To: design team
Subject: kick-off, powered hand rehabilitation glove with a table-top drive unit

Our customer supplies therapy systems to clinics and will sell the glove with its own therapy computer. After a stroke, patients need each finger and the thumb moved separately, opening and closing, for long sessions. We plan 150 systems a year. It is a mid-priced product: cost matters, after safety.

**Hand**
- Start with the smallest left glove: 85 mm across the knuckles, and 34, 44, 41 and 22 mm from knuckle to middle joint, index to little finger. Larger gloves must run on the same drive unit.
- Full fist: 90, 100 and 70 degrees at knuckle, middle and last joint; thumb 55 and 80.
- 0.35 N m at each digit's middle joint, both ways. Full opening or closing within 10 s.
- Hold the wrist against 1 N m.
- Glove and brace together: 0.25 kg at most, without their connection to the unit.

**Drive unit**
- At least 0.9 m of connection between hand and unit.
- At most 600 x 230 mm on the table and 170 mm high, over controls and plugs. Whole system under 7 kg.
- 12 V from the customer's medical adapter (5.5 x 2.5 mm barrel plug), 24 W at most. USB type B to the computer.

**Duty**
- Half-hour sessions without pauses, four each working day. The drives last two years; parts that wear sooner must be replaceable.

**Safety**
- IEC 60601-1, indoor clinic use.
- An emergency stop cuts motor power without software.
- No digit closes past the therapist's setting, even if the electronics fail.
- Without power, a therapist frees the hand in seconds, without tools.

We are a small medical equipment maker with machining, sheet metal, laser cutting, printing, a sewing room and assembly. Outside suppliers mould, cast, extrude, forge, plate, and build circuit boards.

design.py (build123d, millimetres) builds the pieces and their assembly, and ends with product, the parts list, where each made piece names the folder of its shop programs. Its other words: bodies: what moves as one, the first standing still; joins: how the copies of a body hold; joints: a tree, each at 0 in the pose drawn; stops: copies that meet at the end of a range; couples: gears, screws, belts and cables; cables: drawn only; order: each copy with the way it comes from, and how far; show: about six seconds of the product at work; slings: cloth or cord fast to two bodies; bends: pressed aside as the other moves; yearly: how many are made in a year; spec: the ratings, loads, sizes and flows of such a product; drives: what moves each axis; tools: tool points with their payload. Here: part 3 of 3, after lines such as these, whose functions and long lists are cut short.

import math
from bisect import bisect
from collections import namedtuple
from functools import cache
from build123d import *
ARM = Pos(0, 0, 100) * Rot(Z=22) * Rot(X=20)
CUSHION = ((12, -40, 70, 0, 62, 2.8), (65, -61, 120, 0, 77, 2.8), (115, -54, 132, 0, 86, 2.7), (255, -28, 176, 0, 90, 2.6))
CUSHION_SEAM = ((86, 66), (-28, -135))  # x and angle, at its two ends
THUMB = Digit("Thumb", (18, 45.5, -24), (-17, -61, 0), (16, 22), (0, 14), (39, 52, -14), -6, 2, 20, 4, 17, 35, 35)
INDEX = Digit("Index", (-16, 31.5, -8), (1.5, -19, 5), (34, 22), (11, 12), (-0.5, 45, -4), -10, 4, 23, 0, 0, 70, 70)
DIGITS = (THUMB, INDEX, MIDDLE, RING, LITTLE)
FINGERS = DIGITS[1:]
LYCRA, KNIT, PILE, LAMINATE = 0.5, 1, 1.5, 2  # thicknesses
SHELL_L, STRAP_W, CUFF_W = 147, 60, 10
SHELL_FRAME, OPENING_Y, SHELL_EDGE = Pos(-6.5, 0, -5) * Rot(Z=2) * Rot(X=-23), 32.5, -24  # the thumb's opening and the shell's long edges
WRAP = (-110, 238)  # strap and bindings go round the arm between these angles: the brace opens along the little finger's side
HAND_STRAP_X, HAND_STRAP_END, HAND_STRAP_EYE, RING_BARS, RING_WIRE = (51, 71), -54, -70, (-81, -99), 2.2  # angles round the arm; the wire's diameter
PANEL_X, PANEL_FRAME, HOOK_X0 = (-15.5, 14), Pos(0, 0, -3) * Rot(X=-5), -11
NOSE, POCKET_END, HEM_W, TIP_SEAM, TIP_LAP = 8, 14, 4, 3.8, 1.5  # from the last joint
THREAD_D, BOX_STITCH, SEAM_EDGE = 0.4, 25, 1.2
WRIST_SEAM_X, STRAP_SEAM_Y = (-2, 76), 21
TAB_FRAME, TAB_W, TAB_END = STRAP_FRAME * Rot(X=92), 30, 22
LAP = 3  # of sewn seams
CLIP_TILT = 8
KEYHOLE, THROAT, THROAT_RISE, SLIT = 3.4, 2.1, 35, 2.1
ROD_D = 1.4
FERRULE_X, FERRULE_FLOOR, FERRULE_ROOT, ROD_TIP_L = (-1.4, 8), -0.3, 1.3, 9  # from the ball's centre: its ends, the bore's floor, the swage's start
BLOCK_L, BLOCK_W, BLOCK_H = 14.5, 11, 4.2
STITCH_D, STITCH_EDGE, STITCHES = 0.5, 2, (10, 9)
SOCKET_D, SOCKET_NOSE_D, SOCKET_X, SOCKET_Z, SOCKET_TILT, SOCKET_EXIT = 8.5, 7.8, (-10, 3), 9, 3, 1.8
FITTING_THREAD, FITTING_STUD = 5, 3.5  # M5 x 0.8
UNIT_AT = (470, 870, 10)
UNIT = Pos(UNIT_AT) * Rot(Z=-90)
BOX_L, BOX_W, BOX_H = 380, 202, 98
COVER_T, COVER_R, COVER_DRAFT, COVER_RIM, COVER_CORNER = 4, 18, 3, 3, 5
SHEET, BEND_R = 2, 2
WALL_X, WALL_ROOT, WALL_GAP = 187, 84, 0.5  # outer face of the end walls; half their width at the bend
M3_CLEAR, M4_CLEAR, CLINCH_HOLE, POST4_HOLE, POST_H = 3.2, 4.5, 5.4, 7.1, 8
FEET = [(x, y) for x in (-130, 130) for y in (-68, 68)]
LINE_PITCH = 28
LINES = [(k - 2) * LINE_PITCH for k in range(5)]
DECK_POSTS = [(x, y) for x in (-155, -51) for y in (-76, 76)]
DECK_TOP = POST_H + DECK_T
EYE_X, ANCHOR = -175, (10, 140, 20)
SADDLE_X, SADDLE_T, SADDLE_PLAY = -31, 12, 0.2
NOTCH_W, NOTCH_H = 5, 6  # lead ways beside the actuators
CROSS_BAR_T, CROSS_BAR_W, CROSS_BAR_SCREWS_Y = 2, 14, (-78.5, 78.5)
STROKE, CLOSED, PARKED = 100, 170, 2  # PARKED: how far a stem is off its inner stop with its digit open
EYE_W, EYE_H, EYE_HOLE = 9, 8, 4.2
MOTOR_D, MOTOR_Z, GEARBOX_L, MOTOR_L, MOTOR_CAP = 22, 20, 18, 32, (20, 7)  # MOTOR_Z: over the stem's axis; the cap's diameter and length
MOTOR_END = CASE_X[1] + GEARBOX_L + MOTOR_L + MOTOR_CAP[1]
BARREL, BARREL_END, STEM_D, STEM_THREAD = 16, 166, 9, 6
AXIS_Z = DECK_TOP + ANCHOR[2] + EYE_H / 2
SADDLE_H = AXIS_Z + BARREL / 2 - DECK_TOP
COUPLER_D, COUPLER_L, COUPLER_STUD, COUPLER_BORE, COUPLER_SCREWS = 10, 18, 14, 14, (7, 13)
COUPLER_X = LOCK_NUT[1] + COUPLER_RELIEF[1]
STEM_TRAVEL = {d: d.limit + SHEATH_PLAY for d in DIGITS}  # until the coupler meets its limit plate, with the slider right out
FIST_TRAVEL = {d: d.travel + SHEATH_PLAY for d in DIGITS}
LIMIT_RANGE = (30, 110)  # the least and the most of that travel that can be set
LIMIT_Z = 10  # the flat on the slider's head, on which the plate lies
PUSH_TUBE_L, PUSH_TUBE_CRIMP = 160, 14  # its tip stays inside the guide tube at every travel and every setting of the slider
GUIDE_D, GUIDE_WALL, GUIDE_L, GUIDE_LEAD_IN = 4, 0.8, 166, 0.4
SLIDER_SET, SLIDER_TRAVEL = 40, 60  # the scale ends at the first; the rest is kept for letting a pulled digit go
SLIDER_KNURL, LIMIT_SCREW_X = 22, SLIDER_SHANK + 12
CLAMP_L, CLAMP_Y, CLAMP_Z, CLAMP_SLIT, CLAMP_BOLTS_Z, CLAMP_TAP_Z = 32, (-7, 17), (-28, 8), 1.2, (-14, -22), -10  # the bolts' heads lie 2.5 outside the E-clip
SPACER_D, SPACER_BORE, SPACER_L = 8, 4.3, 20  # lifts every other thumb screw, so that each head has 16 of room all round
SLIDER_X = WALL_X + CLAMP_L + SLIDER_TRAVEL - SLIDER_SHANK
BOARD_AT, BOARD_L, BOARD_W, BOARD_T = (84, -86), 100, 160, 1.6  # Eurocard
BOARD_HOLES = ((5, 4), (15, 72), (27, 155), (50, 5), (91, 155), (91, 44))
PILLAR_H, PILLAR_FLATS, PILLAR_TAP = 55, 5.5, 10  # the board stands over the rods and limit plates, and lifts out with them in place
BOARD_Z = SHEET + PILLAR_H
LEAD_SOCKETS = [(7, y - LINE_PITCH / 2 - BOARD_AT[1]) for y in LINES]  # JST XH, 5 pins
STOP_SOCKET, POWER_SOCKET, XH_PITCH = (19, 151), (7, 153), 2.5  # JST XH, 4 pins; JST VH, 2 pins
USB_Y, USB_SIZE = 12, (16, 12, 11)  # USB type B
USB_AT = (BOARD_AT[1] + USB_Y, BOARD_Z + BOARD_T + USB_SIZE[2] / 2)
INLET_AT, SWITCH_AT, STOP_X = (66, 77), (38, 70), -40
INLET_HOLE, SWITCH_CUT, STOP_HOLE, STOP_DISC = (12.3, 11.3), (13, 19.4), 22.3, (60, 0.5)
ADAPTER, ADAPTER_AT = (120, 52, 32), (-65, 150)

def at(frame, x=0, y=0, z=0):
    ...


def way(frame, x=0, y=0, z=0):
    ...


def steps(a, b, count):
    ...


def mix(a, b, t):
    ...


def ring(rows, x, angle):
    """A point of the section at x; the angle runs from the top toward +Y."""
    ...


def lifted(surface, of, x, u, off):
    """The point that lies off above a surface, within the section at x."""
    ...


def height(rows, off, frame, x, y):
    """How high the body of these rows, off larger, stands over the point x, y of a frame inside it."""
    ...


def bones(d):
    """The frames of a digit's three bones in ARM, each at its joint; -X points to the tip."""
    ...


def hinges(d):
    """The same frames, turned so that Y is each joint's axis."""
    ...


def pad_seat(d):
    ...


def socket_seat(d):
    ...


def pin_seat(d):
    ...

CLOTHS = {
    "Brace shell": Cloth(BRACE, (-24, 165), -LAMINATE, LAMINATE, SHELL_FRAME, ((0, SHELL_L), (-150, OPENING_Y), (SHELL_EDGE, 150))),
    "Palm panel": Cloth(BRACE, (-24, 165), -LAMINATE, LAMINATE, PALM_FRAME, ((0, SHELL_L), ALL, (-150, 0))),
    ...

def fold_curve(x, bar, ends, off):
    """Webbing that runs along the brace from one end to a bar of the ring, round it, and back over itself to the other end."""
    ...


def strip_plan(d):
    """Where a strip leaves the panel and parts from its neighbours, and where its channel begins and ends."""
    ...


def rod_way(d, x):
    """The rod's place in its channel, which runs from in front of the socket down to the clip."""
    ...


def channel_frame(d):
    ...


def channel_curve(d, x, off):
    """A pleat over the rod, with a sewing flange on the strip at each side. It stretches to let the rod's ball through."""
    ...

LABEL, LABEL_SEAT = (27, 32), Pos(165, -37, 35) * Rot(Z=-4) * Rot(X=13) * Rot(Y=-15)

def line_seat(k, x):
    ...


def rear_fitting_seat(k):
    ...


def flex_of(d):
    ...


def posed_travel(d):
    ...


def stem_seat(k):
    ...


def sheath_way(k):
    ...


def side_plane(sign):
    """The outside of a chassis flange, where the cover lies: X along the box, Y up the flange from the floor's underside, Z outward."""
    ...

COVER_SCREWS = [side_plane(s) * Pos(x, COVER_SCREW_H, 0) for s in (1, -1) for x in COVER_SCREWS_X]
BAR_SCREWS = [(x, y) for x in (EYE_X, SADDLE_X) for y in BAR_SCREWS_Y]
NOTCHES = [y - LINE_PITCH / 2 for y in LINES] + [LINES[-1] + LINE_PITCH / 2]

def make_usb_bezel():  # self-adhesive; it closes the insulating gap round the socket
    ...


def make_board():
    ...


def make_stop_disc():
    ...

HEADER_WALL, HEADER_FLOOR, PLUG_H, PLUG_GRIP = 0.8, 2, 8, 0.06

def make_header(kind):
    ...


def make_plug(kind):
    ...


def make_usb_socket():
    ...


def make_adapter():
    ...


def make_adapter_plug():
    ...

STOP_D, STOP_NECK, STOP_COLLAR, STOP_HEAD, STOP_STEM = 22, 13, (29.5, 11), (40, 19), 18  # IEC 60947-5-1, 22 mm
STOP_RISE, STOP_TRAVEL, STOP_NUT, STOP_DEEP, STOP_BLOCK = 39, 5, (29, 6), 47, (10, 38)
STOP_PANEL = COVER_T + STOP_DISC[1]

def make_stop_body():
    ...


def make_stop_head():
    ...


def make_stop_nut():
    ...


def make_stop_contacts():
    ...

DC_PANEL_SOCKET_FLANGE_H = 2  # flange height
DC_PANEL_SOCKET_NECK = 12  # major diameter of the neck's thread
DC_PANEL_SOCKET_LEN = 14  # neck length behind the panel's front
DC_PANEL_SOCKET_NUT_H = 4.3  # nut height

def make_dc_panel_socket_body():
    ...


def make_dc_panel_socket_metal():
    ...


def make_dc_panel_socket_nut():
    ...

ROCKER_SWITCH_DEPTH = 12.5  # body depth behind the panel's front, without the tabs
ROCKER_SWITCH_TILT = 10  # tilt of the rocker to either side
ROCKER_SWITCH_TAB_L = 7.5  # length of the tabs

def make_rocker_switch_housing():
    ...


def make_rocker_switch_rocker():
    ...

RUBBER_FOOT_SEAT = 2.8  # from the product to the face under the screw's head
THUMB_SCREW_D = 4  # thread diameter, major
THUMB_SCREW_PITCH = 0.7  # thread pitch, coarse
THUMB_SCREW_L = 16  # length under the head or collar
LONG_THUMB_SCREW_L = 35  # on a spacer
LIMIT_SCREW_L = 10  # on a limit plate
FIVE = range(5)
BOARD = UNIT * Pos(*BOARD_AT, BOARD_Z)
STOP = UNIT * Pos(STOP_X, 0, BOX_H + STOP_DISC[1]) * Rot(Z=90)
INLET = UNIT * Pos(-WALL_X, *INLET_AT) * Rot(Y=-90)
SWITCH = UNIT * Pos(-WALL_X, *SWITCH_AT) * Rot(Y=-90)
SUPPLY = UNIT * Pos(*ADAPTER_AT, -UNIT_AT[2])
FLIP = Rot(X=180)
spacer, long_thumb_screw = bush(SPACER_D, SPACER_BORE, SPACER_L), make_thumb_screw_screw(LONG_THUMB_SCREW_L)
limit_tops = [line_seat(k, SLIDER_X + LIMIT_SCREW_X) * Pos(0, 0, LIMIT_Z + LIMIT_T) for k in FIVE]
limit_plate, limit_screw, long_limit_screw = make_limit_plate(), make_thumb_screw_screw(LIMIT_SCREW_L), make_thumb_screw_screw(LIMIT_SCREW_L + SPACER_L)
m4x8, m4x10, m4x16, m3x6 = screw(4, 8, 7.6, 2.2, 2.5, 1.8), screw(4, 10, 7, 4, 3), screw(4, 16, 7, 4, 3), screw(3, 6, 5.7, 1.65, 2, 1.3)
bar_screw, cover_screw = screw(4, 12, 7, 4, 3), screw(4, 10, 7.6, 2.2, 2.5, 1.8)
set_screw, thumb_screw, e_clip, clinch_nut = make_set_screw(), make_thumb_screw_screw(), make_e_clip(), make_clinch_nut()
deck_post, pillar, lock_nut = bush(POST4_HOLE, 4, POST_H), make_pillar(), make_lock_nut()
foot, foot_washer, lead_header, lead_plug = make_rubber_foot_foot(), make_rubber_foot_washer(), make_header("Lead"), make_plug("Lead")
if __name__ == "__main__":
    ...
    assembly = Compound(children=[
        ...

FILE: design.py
        *[place * limit_screw for place in limit_tops[::2]],  # Limit screw
        *[place * spacer for place in limit_tops[1::2]],  # Spacer
        *[place * Pos(0, 0, SPACER_L) * long_limit_screw for place in limit_tops[1::2]],  # Long limit screw
        *[line_seat(k, WALL_X - SHEET) * Pos(0, 0, z) * Rot(Y=-90) * m4x10 for k in FIVE for z in CLAMP_BOLTS_Z],  # Clamp screw
        *[line_seat(k, EYE_X) * Pos(0, 0, EYE_H / 2) * m4x16 for k in FIVE],  # Eye screw
        *[UNIT * Pos(x, y, POST_H) * FLIP * bar_screw for x, y in BAR_SCREWS],  # Bar screw
        *[UNIT * Pos(x, y, DECK_TOP) * m4x10 for x, y in DECK_POSTS],  # Deck screw
        *[UNIT * Pos(SADDLE_X, y, DECK_TOP + SADDLE_H + CROSS_BAR_T) * m4x10 for y in CROSS_BAR_SCREWS_Y],  # Cross bar screw
        *[UNIT * Pos(x, y, 0) * deck_post for x, y in DECK_POSTS],  # Deck post
        *[BOARD * Pos(x, y, -PILLAR_H) * pillar for x, y in BOARD_HOLES],  # Pillar
        *[BOARD * Pos(x, y, -BOARD_Z) * FLIP * m3x6 for x, y in BOARD_HOLES],  # Pillar screw
        *[UNIT * Pos(x, y, SHEET) * clinch_nut for x, y in FEET],  # Clinch nut
        *[UNIT * place * Pos(0, 0, -SHEET) * FLIP * clinch_nut for place in COVER_SCREWS],  # Clinch nut
        *[UNIT * place * Pos(0, 0, COVER_T) * cover_screw for place in COVER_SCREWS],  # Cover screw
        *[UNIT * Pos(x, y, 0) * foot for x, y in FEET],  # Foot
        *[UNIT * Pos(x, y, 0) * foot_washer for x, y in FEET],  # Foot washer
        *[UNIT * Pos(x, y, -RUBBER_FOOT_SEAT) * FLIP * m4x8 for x, y in FEET],  # Foot screw
        BOARD * make_board(),  # Board-1
        *[BOARD * Pos(x, y, BOARD_T) * m3x6 for x, y in BOARD_HOLES],  # Board screw
        *[BOARD * Pos(x, y, BOARD_T) * lead_header for x, y in LEAD_SOCKETS],  # Lead header
        *[BOARD * Pos(x, y, BOARD_T + HEADER_FLOOR) * lead_plug for x, y in LEAD_SOCKETS],  # Lead plug
        BOARD * Pos(*STOP_SOCKET, BOARD_T) * make_header("Stop"),  # Stop header-1
        BOARD * Pos(*STOP_SOCKET, BOARD_T + HEADER_FLOOR) * make_plug("Stop"),  # Stop plug-1
        BOARD * Pos(*POWER_SOCKET, BOARD_T) * make_header("Power"),  # Power header-1
        BOARD * Pos(*POWER_SOCKET, BOARD_T + HEADER_FLOOR) * make_plug("Power"),  # Power plug-1
        BOARD * Pos(WALL_X - BOARD_AT[0], USB_Y, BOARD_T) * make_usb_socket(),  # USB socket-1
        UNIT * Pos(WALL_X, *USB_AT) * Plane.YZ.location * make_usb_bezel(),  # USB bezel-1
        UNIT * Pos(STOP_X, 0, BOX_H) * make_stop_disc(),  # Stop disc-1
        STOP * make_stop_body(),  # Stop body-1
        STOP * make_stop_head(),  # Stop head-1
        STOP * make_stop_nut(),  # Stop nut-1
        STOP * make_stop_contacts(),  # Stop contacts-1
        INLET * make_dc_panel_socket_body(),  # Inlet-1
        INLET * make_dc_panel_socket_metal(),  # Inlet contacts-1
        INLET * make_dc_panel_socket_nut(),  # Inlet nut-1
        SWITCH * make_rocker_switch_housing(),  # Switch-1
        SWITCH * make_rocker_switch_rocker(),  # Rocker-1
        SUPPLY * make_adapter(),  # Adapter-1
        INLET * Pos(0, 0, DC_PANEL_SOCKET_FLANGE_H) * make_adapter_plug(),  # Adapter plug-1
    ])

# ---------------------------------------------------------------- product
def copies(name, count, start=1):
    return [f"{name}-{k}" for k in range(start, start + count)]


def made(name, material, finish, **more):
    return {name: {"folder": name.lower().replace(" ", "_"), "material": material, "finish": finish, **more}}


def bought(name, sold_as, material, finish, grams, **more):
    return {name: {"bought": sold_as, "material": material, "finish": finish, "grams": grams, **more}}


def thread(male, d, pitch, start, end):
    return {"male": male, "d": d, "pitch": pitch, "from": list(start), "to": list(end)}


def put(names, toward, travel=30):
    return {"put": [names] if isinstance(names, str) else names, "from": list(toward), "travel": travel}


def group(name, base, *rest):
    return {"group": name, "steps": [{"put": [base] if isinstance(base, str) else base}, *rest]}


def wire(d, finish, *points):
    """A lead in the drive unit, through places with their directions."""
    return {"d": d, "finish": finish, "through": [["frame", at(UNIT, *p), way(UNIT, *v)] for p, v in points]}


AHEAD, BACK, ABOVE, BELOW = way(UNIT, x=1), way(UNIT, x=-1), (0, 0, 1), (0, 0, -1)
BLACK, PLUSH, SMOOTH, BLUE, GREY = "#1a181d fabric", "#0f0d11 fabric", "#231e22 fabric", "#14235c fabric", "#565c66 plastic"
DUMMY = "jointed dummy hand with forearm, left, size XS"
STEM_SPEED = 13  # mm/s, held by the controller
ACTUATOR = (f"linear actuator for continuous duty (S1), 90 N, stroke {STROKE}, 1 million strokes at 50 N: ball screw 5 x 4, "
            f"planetary gear motor {MOTOR_D} mm, 12 V 0.45 A, 400 rpm, 0.07 N m, with conductive-plastic position potentiometer")
FITTING = "push-in pneumatic fitting M5, 4 mm tube, straight, round body, 10 bar"
STOP_BUTTON = "latching emergency stop switch, 22 mm mount, mushroom head 40, 2 NC 24 V 3 A"
BARREL_SOCKET = "DC barrel socket, panel 5.5 x 2.5, M12, 24 V 5 A"
ROCKER = "rectangular rocker switch 21 x 15, cut-out 19.2 x 13, 1-pole, 10 A"
ROD = f"straight solid wire, {ROD_D} mm, superelastic nickel titanium, black oxide, 1.6 m, trimmed to its line"
RUBBER_FOOT = "rubber foot 20 x 10, screw hole M4, 9 kg"
# N at each stem under its driver's current limit. The sheath passes 82 to 85 %, and closing spends 6 to 8 N on bending the rod and stretching the cloth.
# Either way a finger gets 27 to 30 N on an arm of 13.7 to 14.8, and the thumb 34.5 N on 10.8: 370 N mm or more at the middle joint.
PULL, PUSH = ({d: thumb if d is THUMB else finger for d in DIGITS} for thumb, finger in ((42, 35), (50, 43)))
PIN_SWING, PIN_LEAN = 66, 2  # of the rod in its clip: as the digit closes, and sideways in the slit

pieces = {
    **bought("Cushion", "arm positioning cushion", "foam", "#3f9ae0 fabric", 150, prop=True),
    **bought("Dummy hand", DUMMY, "silicone", "#c8916f plastic", 650, prop=True),
    **bought("Second phalanx", DUMMY, "silicone", "#c8916f plastic", 3, prop=True),
    **bought("Last phalanx", DUMMY, "silicone", "#c8916f plastic", 3, prop=True),
    **made("Stay", "aluminium 5052-H32", "aluminium"),
    **made("Thimble", "PA12", "white plastic"),
    **made("Clip", "PA6", GREY, set=True),
    **bought("Rod", ROD, "nickel titanium", "blackened steel", 1.6, flexible=True),
    **bought("Rod tip", ROD, "nickel titanium", "blackened steel", 0.09, flexible=True),
    **bought("Strap ring", "welded rectangular ring for 20 mm webbing, wire 2.2", "steel", "blackened steel", 2),
    **made("Ferrule", "stainless steel 304", "blackened steel", set=True),
    **made("Mount pad", "TPU", GREY),
    **made("Socket", "PA6-GF30", GREY),
    **bought("Fitting", FITTING, "brass, nickel-plated", "nickel", 3.6, threads=[thread(True, FITTING_THREAD, 0.8, (0, 0, 0), (-FITTING_STUD, 0, 0))]),
    **bought("Release collar", FITTING, "acetal (POM)", "black plastic", 0.2),
    **bought("Bundle sleeve", "braided polyester sleeve 12 mm with heat-shrunk ends", "fabric", "#2a2a2e fabric", 6, flexible=True),
    **made("Chassis", "steel DC01", "#5a6068 paint"),
    **made("Cover", "ABS V0", "#eeeeea plastic"),
    **made("Deck", "aluminium 5052-H32", "aluminium"),
    **made("Anchor bar", "aluminium 6061-T6", "aluminium"),
    **made("Saddle", "aluminium 6061-T6", "aluminium"),
    **made("Cross bar", "steel DC01", "zinc steel"),
    **made("Coupler", "brass C360", "brass"),
    **made("Push tube", "stainless steel 304", "stainless steel", set=True),
    **made("Limit plate", "stainless steel 304", "stainless steel"),
    **made("USB bezel", "PC", "black plastic"),
    **made("Guide tube", "stainless steel 304", "stainless steel"),
    **made("Slider", "aluminium 6061-T6", "aluminium"),
    **made("Clamp", "aluminium 7075-T6", "black anodised aluminium"),
    **made("Board", "FR4", "green"),
    **made("Stop disc", "PC", "yellow plastic"),
    **bought("Actuator case", ACTUATOR, "aluminium", "black anodised aluminium", 40),
    **bought("Actuator motor", ACTUATOR, "zinc steel", "grey zinc steel", 80),
    **bought("Actuator barrel", ACTUATOR, "aluminium", "aluminium", 64),
    **bought("Actuator stem", ACTUATOR, "aluminium", "aluminium", 26, threads=[thread(False, STEM_THREAD, 1, (0, 0, 0), (-12, 0, 0))]),
    **bought("Spacer", "aluminium round spacer M4 x 20, plain, outside 8", "aluminium", "aluminium", 2),
    **bought("Pillar", f"hexagon standoff M3 x {PILLAR_H}, tapped at both ends", "brass, nickel-plated", "nickel", 9,
             threads=[thread(False, 3, 0.5, (0, 0, a), (0, 0, b)) for a, b in ((0, PILLAR_TAP), (PILLAR_H, PILLAR_H - PILLAR_TAP))]),
    **bought("Foot", RUBBER_FOOT, "rubber", "black rubber", 2.8),
    **bought("Foot washer", RUBBER_FOOT, "zinc steel", "zinc steel", 0.6),
    **bought("Lead header", "JST XH header B5B-XH-A, 5 pins, 3 A", "pa66", "white plastic", 0.5),
    **bought("Lead plug", "JST XH plug XHP-5, keyed", "pa66", "white plastic", 0.5),
    **bought("Stop header", "JST XH header B4B-XH-A, 4 pins, 3 A", "pa66", "white plastic", 0.4),
    **bought("Stop plug", "JST XH plug XHP-4, keyed", "pa66", "white plastic", 0.4),
    **bought("Power header", "JST VH header B2P-VH-FB-B, 2 pins, 10 A", "pa66", "white plastic", 0.8),
    **bought("Power plug", "JST VH plug VHR-2N, keyed", "pa66", "white plastic", 0.7),
    **bought("USB socket", "USB type B board socket", "brass, nickel-plated", "nickel", 3.5),
    **bought("Stop body", STOP_BUTTON, "pa6", "black plastic", 14, threads=[thread(True, STOP_D, 1.5, (0, 0, -STOP_NECK), (0, 0, -0.5))]),
    **bought("Stop head", STOP_BUTTON, "pa6", "red plastic", 14),
    **bought("Stop nut", STOP_BUTTON, "pa6", "grey plastic", 4,
             threads=[thread(False, STOP_D, 1.5, (0, 0, -STOP_PANEL - STOP_NUT[1]), (0, 0, -STOP_PANEL))]),
    **bought("Stop contacts", STOP_BUTTON, "pa6", "grey plastic", 28),
    **bought("Inlet", BARREL_SOCKET, "pa6, glass-filled", "black plastic", 2, threads=[thread(True, DC_PANEL_SOCKET_NECK, 1, (0, 0, -DC_PANEL_SOCKET_LEN), (0, 0, 0))]),
    **bought("Inlet contacts", BARREL_SOCKET, "brass, nickel-plated", "nickel", 0.55),
    **bought("Inlet nut", BARREL_SOCKET, "brass, nickel-plated", "nickel", 2,
             threads=[thread(False, DC_PANEL_SOCKET_NECK, 1, (0, 0, -SHEET - DC_PANEL_SOCKET_NUT_H), (0, 0, -SHEET))]),
    **bought("Switch", ROCKER, "pa66", "black plastic", 3),
    **bought("Rocker", ROCKER, "pa66", "black plastic", 1),
    **bought("Adapter", "medical desktop power supply 12 V, 5 A, 60 W, class II", "PC", "black plastic", 320),
    **bought("Adapter plug", "DC plug 5.5 x 2.5, moulded on its lead", "PVC", "black plastic", 6),
    **{name: {"bought": size} for name, size in {
        "Set screw": "ISO4026 M3x4", "E-clip": "DIN6799 8", "Clamp screw": "ISO4762 M4x10", "Eye screw": "ISO4762 M4x16", "Bar screw": "ISO4762 M4x12",
        "Deck screw": "ISO4762 M4x10", "Cross bar screw": "ISO4762 M4x10", "Deck post": "STANDOFF M4x8", "Lock nut": "ISO4035 M6", "Clinch nut": "CLINCH M4",
        "Cover screw": "ISO7380 M4x10", "Foot screw": "ISO7380 M4x8", "Board screw": "ISO7380 M3x6", "Pillar screw": "ISO7380 M3x6"}.items()},
}
for name, length, grams in (("Thumb screw", THUMB_SCREW_L, 9), ("Long thumb screw", LONG_THUMB_SCREW_L, 11), ("Limit screw", LIMIT_SCREW_L, 8.5), ("Long limit screw", LIMIT_SCREW_L + SPACER_L, 10.5)):
    pieces |= bought(name, f"knurled thumb screw M4 x {length}, with collar, head 16 x 9.5", "stainless steel 303", "stainless steel", grams,
                     threads=[thread(True, THUMB_SCREW_D, THUMB_SCREW_PITCH, (0, 0, 0), (0, 0, -length))])
for finish, names in ((PLUSH, ("Brace shell", "Palm panel", "Thumb gusset")),
                      (SMOOTH, ("Wrist panel", "Stay pocket", "Brace label", "Care label", "Size tag")),
                      (BLACK, ("Back panel", "Thumb tab", "Tip cover", *(f"{d.name} {kind}" for d in DIGITS for kind in ("strip", "channel")))),
                      (BLUE, ("Tip pocket",))):
    for name in names:
        pieces |= made(name, "fabric", finish)
for name, sold_as, finish, grams in (  # by the metre, cut to length
        ("Hook tape", "sew-on mushroom hook tape, 25 mm", PLUSH, 1), ("Thumb hook tape", "sew-on mushroom hook tape, 30 mm", PLUSH, 0.6), ("Strap tab", "sew-on hook tape, 30 mm", BLACK, 1.2),
        ("Palm tab", "sew-on hook tape, 20 mm", BLACK, 0.4), ("Cinch hook tape", "sew-on hook tape, 20 mm", BLACK, 0.3), ("Loop band", "sew-on loop tape, 25 mm", PLUSH, 1.2),
        ("Wrist strap", "loop-faced strapping, 60 mm", PLUSH, 8), ("Hand strap", "nylon webbing, 20 mm, 35 long", PLUSH, 0.5), ("Cinch strap", "nylon webbing, 20 mm, 105 long", PLUSH, 1.5),
        ("Front binding", "plush binding tape, folded to 5 mm", SMOOTH, 0.6), ("Rear binding", "elastic binding tape, folded to 10 mm", SMOOTH, 1.5),
        ("Pocket hem", "fold-over elastic, folded to 4 mm", BLUE, 0.1), ("Grip band", "elastic tape with silicone gripper, 4 mm", BLACK, 0.1),
        ("Pull tab", "nylon webbing, 15 mm, 30 long", BLACK, 0.3), ("Thumb pull tab", "nylon webbing, 15 mm, 30 long", BLACK, 0.3)):
    pieces |= bought(name, sold_as, "fabric", finish, grams)

bodies = {"frame": ["Chassis-1"], "stop head": ["Stop head-1"], "rocker": ["Rocker-1"]}
joints = [{"name": "stop button", "type": "slide", "on": "frame", "moves": "stop head", "at": STOP.position, "axis": BELOW, "range": [0, STOP_TRAVEL]},
          {"name": "power switch", "type": "hinge", "on": "frame", "moves": "rocker", "at": at(SWITCH, z=1), "axis": way(SWITCH, y=1), "range": [0, 2 * ROCKER_SWITCH_TILT]}]

joins = [*([f"{name}-1", "Brace shell-1", "sew"] for name in ("Palm panel", "Thumb gusset", "Front binding", "Loop band", "Wrist panel", "Wrist strap")),
         *([f"{name}-1", "Palm panel-1", "sew"] for name in ("Stay pocket", "Palm tab", "Cinch strap")),
         ["Rear binding-1", "Wrist strap-1", "sew"], ["Brace label-1", "Rear binding-1", "sew"], ["Care label-1", "Brace label-1", "sew"],
         ["Strap tab-1", "Wrist strap-1", "sew"], ["Hand strap-1", "Wrist panel-1", "sew"], ["Cinch hook tape-1", "Cinch strap-1", "sew"],
         ["Strap ring-1", "Hand strap-1", "linked"], ["Hook tape-1", "Back panel-1", "sew"], ["Size tag-1", "Back panel-1", "sew"], ["Thumb hook tape-1", "Thumb tab-1", "sew"],
         ["Hook tape-1", "Loop band-1", "rests"], ["Hook tape-1", "Front binding-1", "rests"], ["Thumb hook tape-1", "Thumb gusset-1", "rests"],
         # Without power, the pull tabs peel back panel and thumb tab off the brace: the sockets then bear on nothing, and no rod can pull or push.
         # At the unit, a loosened clamp lets a pulled slider run in, by 20 at least.
         ["Pull tab-1", "Back panel-1", "sew"], ["Thumb pull tab-1", "Thumb tab-1", "sew"],
         ["USB bezel-1", "Chassis-1", "glue"],
         *([name, "Chassis-1", "press"] for name in copies("Deck post", len(DECK_POSTS)) + copies("Clinch nut", 10)),  # self-clinching: the sheet flows into their grooves
         *([name, "Board-1", "solder"] for name in [*copies("Lead header", 5), "Stop header-1", "Power header-1", "USB socket-1"]),
         ["Stop plug-1", "Stop header-1", "press"], ["Power plug-1", "Power header-1", "press"], ["Adapter plug-1", "Inlet contacts-1", "press"],
         *([plug, header, "press"] for plug, header in zip(copies("Lead plug", 5), copies("Lead header", 5))),
         ["Switch-1", "Chassis-1", "snap"]]
couples, drives, tools, slings, stops, bends, rods, lines_order, tips_order, mounts_order, rods_order = ([] for _ in range(11))

for k, d in enumerate(DIGITS):
    n, digit, frames = k + 1, d.name.lower(), [ARM * f for f in bones(d)]
    strip, channel, sheath = (f"{d.name} {kind}-1" for kind in ("strip", "channel", "sheath"))
    panel = "Thumb tab-1" if d is THUMB else "Back panel-1"
    pin, socket_at = ARM * pin_seat(d), ARM * socket_seat(d)
    travel = [-posed_travel(d), STEM_TRAVEL[d] - posed_travel(d)]
    settings = [end - STEM_TRAVEL[d] for end in LIMIT_RANGE]
    limit_lock = [f"Long limit screw-{k // 2 + 1}", f"Spacer-{k // 2 + 4}"] if k % 2 else [f"Limit screw-{k // 2 + 1}"]
    pieces |= bought(f"{d.name} sheath", "PTFE tube 4 x 2, natural, about 1.05 m", "PTFE", "#d9dcdf plastic", 21.5, flexible=True)
    if d is not THUMB:
        pieces |= bought(f"{d.name} phalanx", DUMMY, "silicone", "#c8916f plastic", 7, prop=True)
        bodies[f"{digit} first bone"] = [f"{d.name} phalanx-1"]
    chain = ["frame", "frame" if d is THUMB else f"{digit} first bone", f"{digit} second bone", f"{digit} tip", f"{digit} rod end"]
    bodies |= {f"{digit} stem": [f"Actuator stem-{n}", f"Lock nut-{n}", f"Coupler-{n}", f"Push tube-{n}", f"Rod-{n}", *copies("Set screw", 2, 2 * n - 1)],
               f"{digit} slider": [f"Slider-{n}", f"Guide tube-{n}", f"E-clip-{n}", f"Fitting-{n + 5}", f"Release collar-{n + 5}", *limit_lock],
               f"{digit} limit plate": [f"Limit plate-{n}"],
               chain[2]: [f"Second phalanx-{n}", f"Pocket hem-{n}", strip, channel],
               chain[3]: [f"Last phalanx-{n}", f"Thimble-{n}", f"Clip-{n}", f"Tip cover-{n}", f"Tip pocket-{n}", f"Grip band-{n}"],
               chain[4]: [f"Ferrule-{n}", f"Rod tip-{n}"]}
    # Each rod is trimmed so that this, the smallest glove, is just straight with its stem parked and its slider right out.
    # The slider only goes in from there, for a longer digit or a bent start, and is set with the stem parked.
    # It takes its limit plate along; for a longer digit, the plate is drawn out on it.
    joints += [{"name": digit, "type": "slide", "on": "frame", "moves": f"{digit} stem", "at": stem_seat(k).position, "axis": AHEAD, "range": travel},
               {"name": f"{digit} tension", "type": "slide", "on": "frame", "moves": f"{digit} slider", "at": line_seat(k, WALL_X + CLAMP_L / 2).position, "axis": AHEAD,
                "range": [-SLIDER_TRAVEL, 0], "after": {f"{digit} limit": settings[1]}, "holds_by": [f"Clamp-{n}", f"Slider-{n}"]},
               {"name": f"{digit} limit", "type": "slide", "on": f"{digit} slider", "moves": f"{digit} limit plate", "at": at(line_seat(k, SLIDER_X + LIMIT_SCREW_X), z=LIMIT_Z), "axis": AHEAD,
                "range": settings, "holds_by": [limit_lock[-1], f"Limit plate-{n}"]}]
    stops += [{"joint": f"{digit} tension", "at": -SLIDER_TRAVEL, "between": [f"Slider-{n}", f"Clamp-{n}"]},
              {"joint": f"{digit} tension", "at": 0, "between": [f"E-clip-{n}", "Chassis-1"]},
              *({"joint": f"{digit} limit", "at": end, "between": [f"Limit plate-{n}", limit_lock[0]]} for end in settings),
              {"joint": digit, "at": travel[1], "between": [f"Coupler-{n}", f"Limit plate-{n}"]}]
    swing = lambda flex: [t * flex / FIST_TRAVEL[d] for t in travel]
    for name, on, moves, frame, flex in zip(("knuckle", "middle joint", "last joint"), chain, chain[1:], [ARM * f for f in hinges(d)], flex_of(d)):
        if flex:
            joints.append({"name": f"{digit} {name}", "type": "hinge", "on": on, "moves": moves, "at": frame.position, "axis": way(frame, y=-1), "range": swing(flex)})
            couples.append({"follows": f"{digit} {name}", "drive": digit, "ratio": flex / FIST_TRAVEL[d], "cable": True})
    joints.append({"name": f"{digit} rod pivot", "type": "ball", "on": chain[3], "moves": chain[4], "at": pin.position, "axis": way(pin, y=1),
                   "range": {"tilt": [-PIN_LEAN, PIN_LEAN], "lean": [-PIN_LEAN, PIN_LEAN], "turn": swing(PIN_SWING)}})
    couples.append({"follows": f"{digit} rod pivot.turn", "drive": digit, "ratio": PIN_SWING / FIST_TRAVEL[d], "cable": True})
    drives.append({"joint": digit, "by": [f"Actuator barrel-{n}", f"Actuator stem-{n}"], "rated": PULL[d], "peak": PUSH[d], "speed": STEM_SPEED})
    tools.append({"on": f"Clip-{n}", "at": at(frames[2], -12), "payload_kg": 0.3})
    slings += [[strip, "frame", chain[2]], [channel, "frame", chain[2]], [f"Tip cover-{n}", chain[2], chain[3]], [f"Tip pocket-{n}", chain[2], chain[3]]]
    bends += [[sheath, f"Fitting-{n + 5}"]]
    joins += [[strip, panel, "sew"], [channel, strip, "sew"], [f"Tip cover-{n}", strip, "sew"], [f"Tip pocket-{n}", f"Tip cover-{n}", "sew"],
              [f"Pocket hem-{n}", f"Tip pocket-{n}", "sew"], [f"Pocket hem-{n}", strip, "sew"], [f"Grip band-{n}", f"Tip cover-{n}", "sew"],
              [f"Thimble-{n}", f"Tip cover-{n}", "glue"], [f"Clip-{n}", f"Thimble-{n}", "stake"],
              [f"Ferrule-{n}", f"Rod tip-{n}", "crimp"], [f"Push tube-{n}", f"Rod-{n}", "crimp"], [f"Mount pad-{n}", panel, "sew"], [f"Guide tube-{n}", f"Slider-{n}", "glue"],
              [f"Socket-{n}", f"Mount pad-{n}", "snap"],  # it can also swivel on its neck
              [sheath, f"Fitting-{n}", "press"]]  # pushed in by hand and held by the fitting's toothed ring
    path, plan = sheath_way(k), strip_plan(d)
    in_channel = lambda x: (at(frames[0], *rod_way(d, x)), way(frames[0], *(rod_way(d, x - 0.5) - rod_way(d, x + 0.5))))
    rods.append({"d": ROD_D, "finish": "blackened steel", "through": [
        [f"{digit} stem", at(stem_seat(k), COUPLER_X + COUPLER_L - COUPLER_BORE + PUSH_TUBE_L), AHEAD], [f"{digit} slider", rear_fitting_seat(k).position, AHEAD],
        *(["frame", path @ t, -(path % t)] for t in steps(0.97, 0.012, 48)),
        ["frame", at(socket_at, SOCKET_X[0]), way(socket_at, x=-1)], ["frame", *in_channel(plan.mouth.X)], [chain[1], *in_channel((plan.mouth.X + plan.end.X) / 2)],
        [chain[2], *in_channel(plan.end.X + LAP)], [chain[4], at(pin, FERRULE_X[1]), way(pin, x=-1)], [chain[3], pin.position, way(pin, x=-1)]]})
    lines_order += [group(f"{digit} coupler", f"Coupler-{n}", put(f"Lock nut-{n}", BACK)), put(f"@{digit} coupler", AHEAD),
                    group(f"{digit} rod", f"Rod-{n}", put(f"Push tube-{n}", BACK, PUSH_TUBE_L + 10)), put(f"@{digit} rod", AHEAD, 230),
                    group(f"{digit} adjuster", f"Slider-{n}", put(f"Guide tube-{n}", BACK, GUIDE_L), put([f"Fitting-{n + 5}", f"Release collar-{n + 5}"], AHEAD)),
                    put(f"@{digit} adjuster", AHEAD, 220),
                    {"put": [f"E-clip-{n}"], "path": [way(UNIT, y=1) * (LINE_PITCH / 2 - 0.4), Vector(ABOVE) * 100]}]
    up, rear = way(frames[2], z=1), way(frames[2], x=1)
    tips_order += [group(f"{digit} stall", strip, put(f"Tip cover-{n}", up), put(channel, up), put(f"Thimble-{n}", -up), put(f"Clip-{n}", up),
                         put(f"Grip band-{n}", -up), put(f"Tip pocket-{n}", -rear, 45), put(f"Pocket hem-{n}", -rear, 45)),
                   put(f"@{digit} stall", way(frames[0], x=-1), 100), put(f"Mount pad-{n}", way(ARM * pad_seat(d), z=1))]
    mounts_order[:0] = [group(f"{digit} mount", f"Socket-{n}", put([f"Fitting-{n}", f"Release collar-{n}"], way(socket_at, x=1))),
                        {"put": [f"@{digit} mount"], "path": [way(ARM * pad_seat(d), y=1) * BLOCK_W, way(ARM * pad_seat(d), z=1) * 30]}]  # little finger first
    rods_order += [group(f"{digit} coupling", f"Rod tip-{n}", put(f"Ferrule-{n}", way(pin, x=-1), 10)),  # swaged on in front of the socket, then fed through the channel
                   put(f"@{digit} coupling", way(pin, y=-1), 10) | {"turn": {"at": pin.position, "axis": way(pin, y=-1), "angle": THROAT_RISE + CLIP_TILT + d.dip}}]

# Set screws, eye screws, bar screws and the pillars' lower screws go in with medium threadlocker.
order = [
    {"put": ["Chassis-1"]},
    put(copies("Deck post", len(DECK_POSTS)), BELOW), put(copies("Clinch nut", 4), ABOVE, 100),
    put(copies("Clinch nut", 3, 5), way(UNIT * side_plane(1), z=-1), 10), put(copies("Clinch nut", 3, 8), way(UNIT * side_plane(-1), z=-1), 10),
    put(copies("Foot", 4) + copies("Foot washer", 4), BELOW), put(copies("Foot screw", 4), BELOW),
    put(copies("Clamp", 5), AHEAD), put(copies("Clamp screw", 10), BACK), put(copies("Spacer", 3), ABOVE), put(copies("Thumb screw", 2) + copies("Long thumb screw", 3), ABOVE, 70),
    {"put": copies("Limit plate", 5), "path": [BACK * 170, Vector(ABOVE) * 100]}, put("USB bezel-1", AHEAD),
    group("bed", "Deck-1", put(["Anchor bar-1", "Saddle-1"], ABOVE), put(copies("Bar screw", 4), BELOW)),
    put("@bed", ABOVE, 100), put(copies("Deck screw", 4), ABOVE, 100),
    *(put([f"Actuator {part}-{n}" for part in ("case", "motor", "barrel", "stem")], ABOVE, 100) for n in range(1, 6)),
    put(copies("Eye screw", 5), ABOVE, 100), put("Cross bar-1", ABOVE, 100), put(copies("Cross bar screw", 2), ABOVE, 100),
    *lines_order, put(copies("Set screw", 10), ABOVE, 100), put(copies("Spacer", 2, 4), ABOVE), put(copies("Limit screw", 3) + copies("Long limit screw", 2), ABOVE, 70),
    put(["Inlet-1", "Inlet contacts-1"], BACK), put("Inlet nut-1", AHEAD), put(["Switch-1", "Rocker-1"], BACK),
    put(copies("Pillar", len(BOARD_HOLES)), ABOVE, 100), put(copies("Pillar screw", len(BOARD_HOLES)), BELOW),
    group("controller", "Board-1", put([*copies("Lead header", 5), "Stop header-1", "Power header-1", "USB socket-1"], ABOVE)),
    {"put": ["@controller"], "path": [BACK * 10, Vector(ABOVE) * 100]}, put(copies("Board screw", len(BOARD_HOLES)), ABOVE, 100),
    put([*copies("Lead plug", 5), "Stop plug-1", "Power plug-1"], ABOVE, 100),
    group("brace", "Palm panel-1", put("Stay-1", way(ARM, z=1)), put("Stay pocket-1", way(ARM, z=1)), put("Brace shell-1", way(ARM * SHELL_FRAME, z=1), 60),
          put("Wrist panel-1", way(ARM, z=1), 60), put("Thumb gusset-1", way(ARM, y=1)), put("Loop band-1", way(ARM, z=1)),
          *({"put": [f"{name}-1"], "in_place": "wound"} for name in ("Front binding", "Wrist strap", "Rear binding", "Strap tab", "Palm tab")),
          group("ring tab", "Strap ring-1", {"put": ["Hand strap-1"], "in_place": "threaded"}), put("@ring tab", way(ARM, y=-1)),
          {"put": ["Cinch strap-1"], "in_place": "threaded"}, put("Cinch hook tape-1", way(ARM, x=-1)),
          put("Brace label-1", way(ARM, z=1)), put("Care label-1", way(ARM * LABEL_SEAT, x=1))),
    group("glove", ["Back panel-1", "Thumb tab-1"], put("Hook tape-1", way(ARM, z=-1), 60), put("Size tag-1", way(ARM, x=1)),
          put("Thumb hook tape-1", way(ARM * pad_seat(THUMB), z=-1)), *tips_order,
          *(put(f"{name}-1", way(ARM * CLOTHS[name].frame, z=1)) for name in ("Pull tab", "Thumb pull tab"))),
    group("wearer", ["Dummy hand-1", *(f"{d.name} phalanx-1" for d in FINGERS), *copies("Second phalanx", 5), *copies("Last phalanx", 5)],
          put("@brace", way(ARM, x=-1), 300), put("@glove", way(ARM, x=-1), 150)),
    put("Cushion-1", ABOVE, 150), put("@wearer", ABOVE, 150), *mounts_order,
    *({"put": [name], "in_place": "threaded"} for name in ("Thumb sheath-1", "Bundle sleeve-1", *(f"{d.name} sheath-1" for d in FINGERS))),
    group("hood", "Cover-1", put("Stop disc-1", ABOVE), put(["Stop body-1", "Stop head-1"], ABOVE), put("Stop nut-1", BELOW, 100), put("Stop contacts-1", BELOW, 100)),
    put("@hood", ABOVE, 100), put(copies("Cover screw", 3), way(UNIT * side_plane(1), z=1)), put(copies("Cover screw", 3, 4), way(UNIT * side_plane(-1), z=1)),
    *rods_order, put("Adapter-1", ABOVE, 150), put("Adapter plug-1", BACK),
]

# Rails: 12 V, 5 A from the adapter, through inlet, rocker switch and the 2.5 A fuse F1 (red and black wires to J6); 1.4 A at most are drawn.
#        Motor rail: 12 V, 1.2 A through the stop button's first contact (yellow wires to J7.1 and J7.2), relay K1 and the soft start Q3.
#        K1 holds itself through the button's second contact (J7.3 and J7.4), and only a new rising edge of ARM picks it up again.
#        The controller reads both contacts and K1's output, and arms only at a start command, after it has seen K1 open.
#        5 V, 0.1 A from U7 on the board, for the controller U6, the watchdog U8 and the position strips.
#        The computer's USB 5 V feeds only its own side of the isolator U9. The TVS array U10 clamps it and both data lines at the socket J8.
# Motors 1 to 5 (thumb to little finger): H-bridges U1 to U5, limited to 0.20 A in pull and 0.23 A in push (thumb 0.23 and 0.27), each read through a 1.43 ohm shunt;
#        motor and position strip share one five-core lead to J1 to J5. There are no brakes and no fan.
#        These limits lie under the motors' continuous 0.45 A, so neither cycling nor a blocked stem overheats them.
#        If a limit fails, the controller drops K1 at 0.3 A; each motor also has a 0.4 A fuse of its own, F2 to F6.
#        A broken wiper wire is pulled to 0 V, below the parked reading, and the controller drops K1.
#        In a reset, by the watchdog or a brown-out, pull-downs turn every bridge off and K1 drops.
X, DOWNWARD = (1, 0, 0), (0, 0, -1)
NOTCH_Z, PLUG_Z = DECK_TOP + SADDLE_H - NOTCH_H / 2, BOARD_Z + BOARD_T + HEADER_FLOOR + PLUG_H
TAG_X, TAB_X = DC_PANEL_SOCKET_LEN + 4 - WALL_X, ROCKER_SWITCH_DEPTH + ROCKER_SWITCH_TAB_L - 0.5 - WALL_X
TERMINAL_Z = BOX_H + STOP_DISC[1] + 8 - STOP_DEEP
LEAD_EXIT = -6  # y from a motor's axis, where its actuator's lead leaves the cap


def to_plug(y, z, socket, pin=0):
    """Through a notch of the saddle, and down into a plug."""
    x, to = BOARD_AT[0] + socket[0], BOARD_AT[1] + socket[1] + pin
    return ((SADDLE_X - 10, y, z), X), ((SADDLE_X + 10, y, z), X), ((x - 14, to, PLUG_Z + 14), X), ((x, to, PLUG_Z), DOWNWARD)


def seam(place, carriers=("frame",) * 5):
    """Thread along place(t), from t = 0 to 1, through one point on each of these bodies."""
    points = [[body, place(t), (place(t + 0.02) - place(t - 0.02)).normalized()] for body, t in zip(carriers, steps(0, 1, len(carriers) - 1))]
    return {"d": THREAD_D, "finish": "#38343c fabric", "through": points}


def box_stitch(on_cloth, xs, ys, diagonals):
    """Thread round a strap's end and across it."""
    a, b, e, f = (Vector(x, y) for x in xs for y in ys)
    return [seam(lambda t: on_cloth(mix(p, q, t))) for p, q in ((a, b), (b, f), (f, e), (e, a), (a, f), (b, e))[:4 + diagonals]]


def on_top(name, x, y):
    """Where thread lies on a cloth of the brace, over x, y of that cloth's frame."""
    c = CLOTHS[name]
    return at(ARM * c.frame, x, y, height(c.rows, c.under + c.thick + THREAD_D / 2, c.frame, x, y))


def on_hand_strap(p):
    a, b = (fold_curve(x, RING_BARS[0], (HAND_STRAP_END,) * 2, KNIT + THREAD_D / 2)[-1] @ p.Y for x in HAND_STRAP_X)
    return at(ARM, *mix(a, b, (p.X - a.X) / (b.X - a.X)))


def seam_round(name, x, angles, frame=ARM, body="frame"):
    """Thread on a cloth's outside, round the arm or digit at x of that cloth's frame."""
    c = CLOTHS[name]

    def place(t):
        along = at(c.frame, x).X
        for _ in range(5):
            point = lifted(ring, c.rows, along, mix(*angles, t), c.under + c.thick + THREAD_D / 2)
            along += x - at(c.frame.inverse(), *point).X
        return at(frame, *point)
    return seam(place, [body] * 15)


def channel_seam(d, side):
    """Thread along one flange of a rod channel."""
    mouth, end = strip_plan(d)[-2:]

    def place(t):
        flange = channel_curve(d, mix(end.X + SEAM_EDGE, mouth.X - SEAM_EDGE, t), LYCRA + THREAD_D / 2)[side]
        return at(ARM * bones(d)[0] * channel_frame(d), *flange.position_at(flange.length - STITCH_EDGE if side else STITCH_EDGE, PositionMode.LENGTH))
    return seam(place, (f"{d.name.lower()} second bone", "frame" if d is THUMB else f"{d.name.lower()} first bone", "frame"))


cables = [
    *rods,
    *box_stitch(lambda p: on_top("Strap tab", p.X, p.Y), (STRAP_W - TAB_W + STITCH_EDGE, STRAP_W - STITCH_EDGE), (TAB_END - BOX_STITCH, TAB_END - STITCH_EDGE), 2),
    *box_stitch(on_hand_strap, (HAND_STRAP_X[0] + STITCH_EDGE, HAND_STRAP_X[1] - STITCH_EDGE), (0.25, 0.9), 1),
    *(seam_round("Rear binding", STRAP_W + x, (WRAP[0] + 3, WRAP[1] - 3)) for x in (STITCH_EDGE, CUFF_W / 2)),
    *(seam_round("Wrist strap", x, (start, WRAP[1] - 90)) for x, start in ((STITCH_EDGE, WRAP[0] + 3), (STRAP_W - STITCH_EDGE, -35))),
    seam(lambda t: on_top("Wrist panel", mix(*WRIST_SEAM_X, t), -SEAM_EDGE), ["frame"] * 11),
    seam(lambda t: on_top("Wrist strap", mix(SEAM_EDGE, STRAP_W - SEAM_EDGE, t), STRAP_SEAM_Y)),
    seam_round("Back panel", PANEL_X[1] - SEAM_EDGE, (-60, 80)),
    *(seam_round("Pocket hem", POCKET_END + HEM_W / 2, (70, 290), ARM * bones(d)[2], f"{d.name.lower()} second bone") for d in DIGITS),
    *(channel_seam(d, side) for d in DIGITS for side in (0, -1)),
    seam(lambda t: Vector(lifted(ring, CUSHION, mix(*CUSHION_SEAM[0], t), mix(*CUSHION_SEAM[1], t), THREAD_D / 2)), ["frame"] * 11),
    *(wire(2.4, "grey plastic", ((EYE_X + MOTOR_END, y + LEAD_EXIT, AXIS_Z + MOTOR_Z), X), *to_plug(notch, NOTCH_Z, socket))
      for y, notch, socket in zip(LINES, NOTCHES, LEAD_SOCKETS)),
    wire(1.8, "red plastic", ((TAG_X, *INLET_AT), X), ((TAB_X + 14, (INLET_AT[0] + SWITCH_AT[0]) / 2, SWITCH_AT[1] + 3), (0, -1, 0)), ((TAB_X, *SWITCH_AT), (-1, 0, 0))),
    wire(1.8, "red plastic", ((TAB_X, SWITCH_AT[0], SWITCH_AT[1] + 7), X), ((-105, 69, 70), (1, 0.1, -0.5)), *to_plug(NOTCHES[-1] - 1.2, NOTCH_Z - 1.8, POWER_SOCKET, -2)),
    wire(1.8, "black plastic", ((TAG_X, INLET_AT[0] + 4, INLET_AT[1]), X), *to_plug(NOTCHES[-1] + 1.2, NOTCH_Z - 1.8, POWER_SOCKET, 2)),
    # The stop button's wires lie in a loop, so that the cover can be laid beside the box.
    *(wire(1.4, "yellow plastic", ((STOP_X + 14 * s, y, TERMINAL_Z), (s, 0, 0)), ((STOP_X + 22 * s, y, TERMINAL_Z), (s, 0, 0)), ((STOP_X + 32 * s, y - 8, TERMINAL_Z + 12), (0, -1, 1)),
           ((STOP_X - 50, -3 * s - 62, TERMINAL_Z + 20 + 2 * side), (-1, 0, 0)), ((STOP_X - 70 - 2 * s, 0, TERMINAL_Z + 20 + 2 * side), (0, 1, 0)),
           ((STOP_X - 45, NOTCHES[-1] + 2 * s - 2, TERMINAL_Z + 10 + 2 * side), (1, 0.4, -0.8)),
           *to_plug(NOTCHES[-1] + 1.2 * s, NOTCH_Z + 1 + 0.8 * side, STOP_SOCKET, XH_PITCH * (side + s / 2)))
      for side in (-1, 1) for y in [side * STOP_BLOCK[0] / 2] for s in (1, -1)),
    wire(3.5, "black rubber", ((ADAPTER_AT[0] - ADAPTER[0] / 2, ADAPTER_AT[1], ADAPTER[2] / 2 - UNIT_AT[2]), (-1, 0, 0)), ((-265, 115, 20), (0, -1, 0.7)),
         ((-WALL_X - 30, *INLET_AT), X)),
]


def closed(share, digits):
    return {d.name.lower(): round(share * FIST_TRAVEL[d] - posed_travel(d), 1) for d in digits}


POSED = {d.name.lower(): 0 for d in DIGITS}
product = {
    "name": "Rod-driven hand rehabilitation glove with remote drive unit",
    "yearly": 150,
    "pieces": pieces, "bodies": bodies, "joins": joins, "joints": joints, "stops": stops, "couples": couples, "slings": slings, "bends": bends,
    "drives": drives, "tools": tools, "order": order, "cables": cables,
    "show": [{"move": {"power switch": 2 * ROCKER_SWITCH_TILT}, "seconds": 0.3},
             {"move": closed(0.47, FINGERS) | closed(0.82, [THUMB]), "seconds": 2.3}, {"move": POSED, "seconds": 2.3},
             {"move": closed(0.48, [THUMB, INDEX]), "seconds": 2}, {"move": POSED, "seconds": 2}],
    "spec": {"grams": 5100,
             "volts": 12, "watts": 24,
             "work": [{"drive": d.name.lower(), "by": "motor", "out": f"{d.name.lower()} middle joint", "travel": flex_of(d)[1] * STEM_TRAVEL[d] // FIST_TRAVEL[d],
                       "newtons": 350, "rated": PULL[d]} for d in DIGITS],
             "loads": [{"joint": d.name.lower(), "newtons": PUSH[d]} for d in DIGITS]},
}
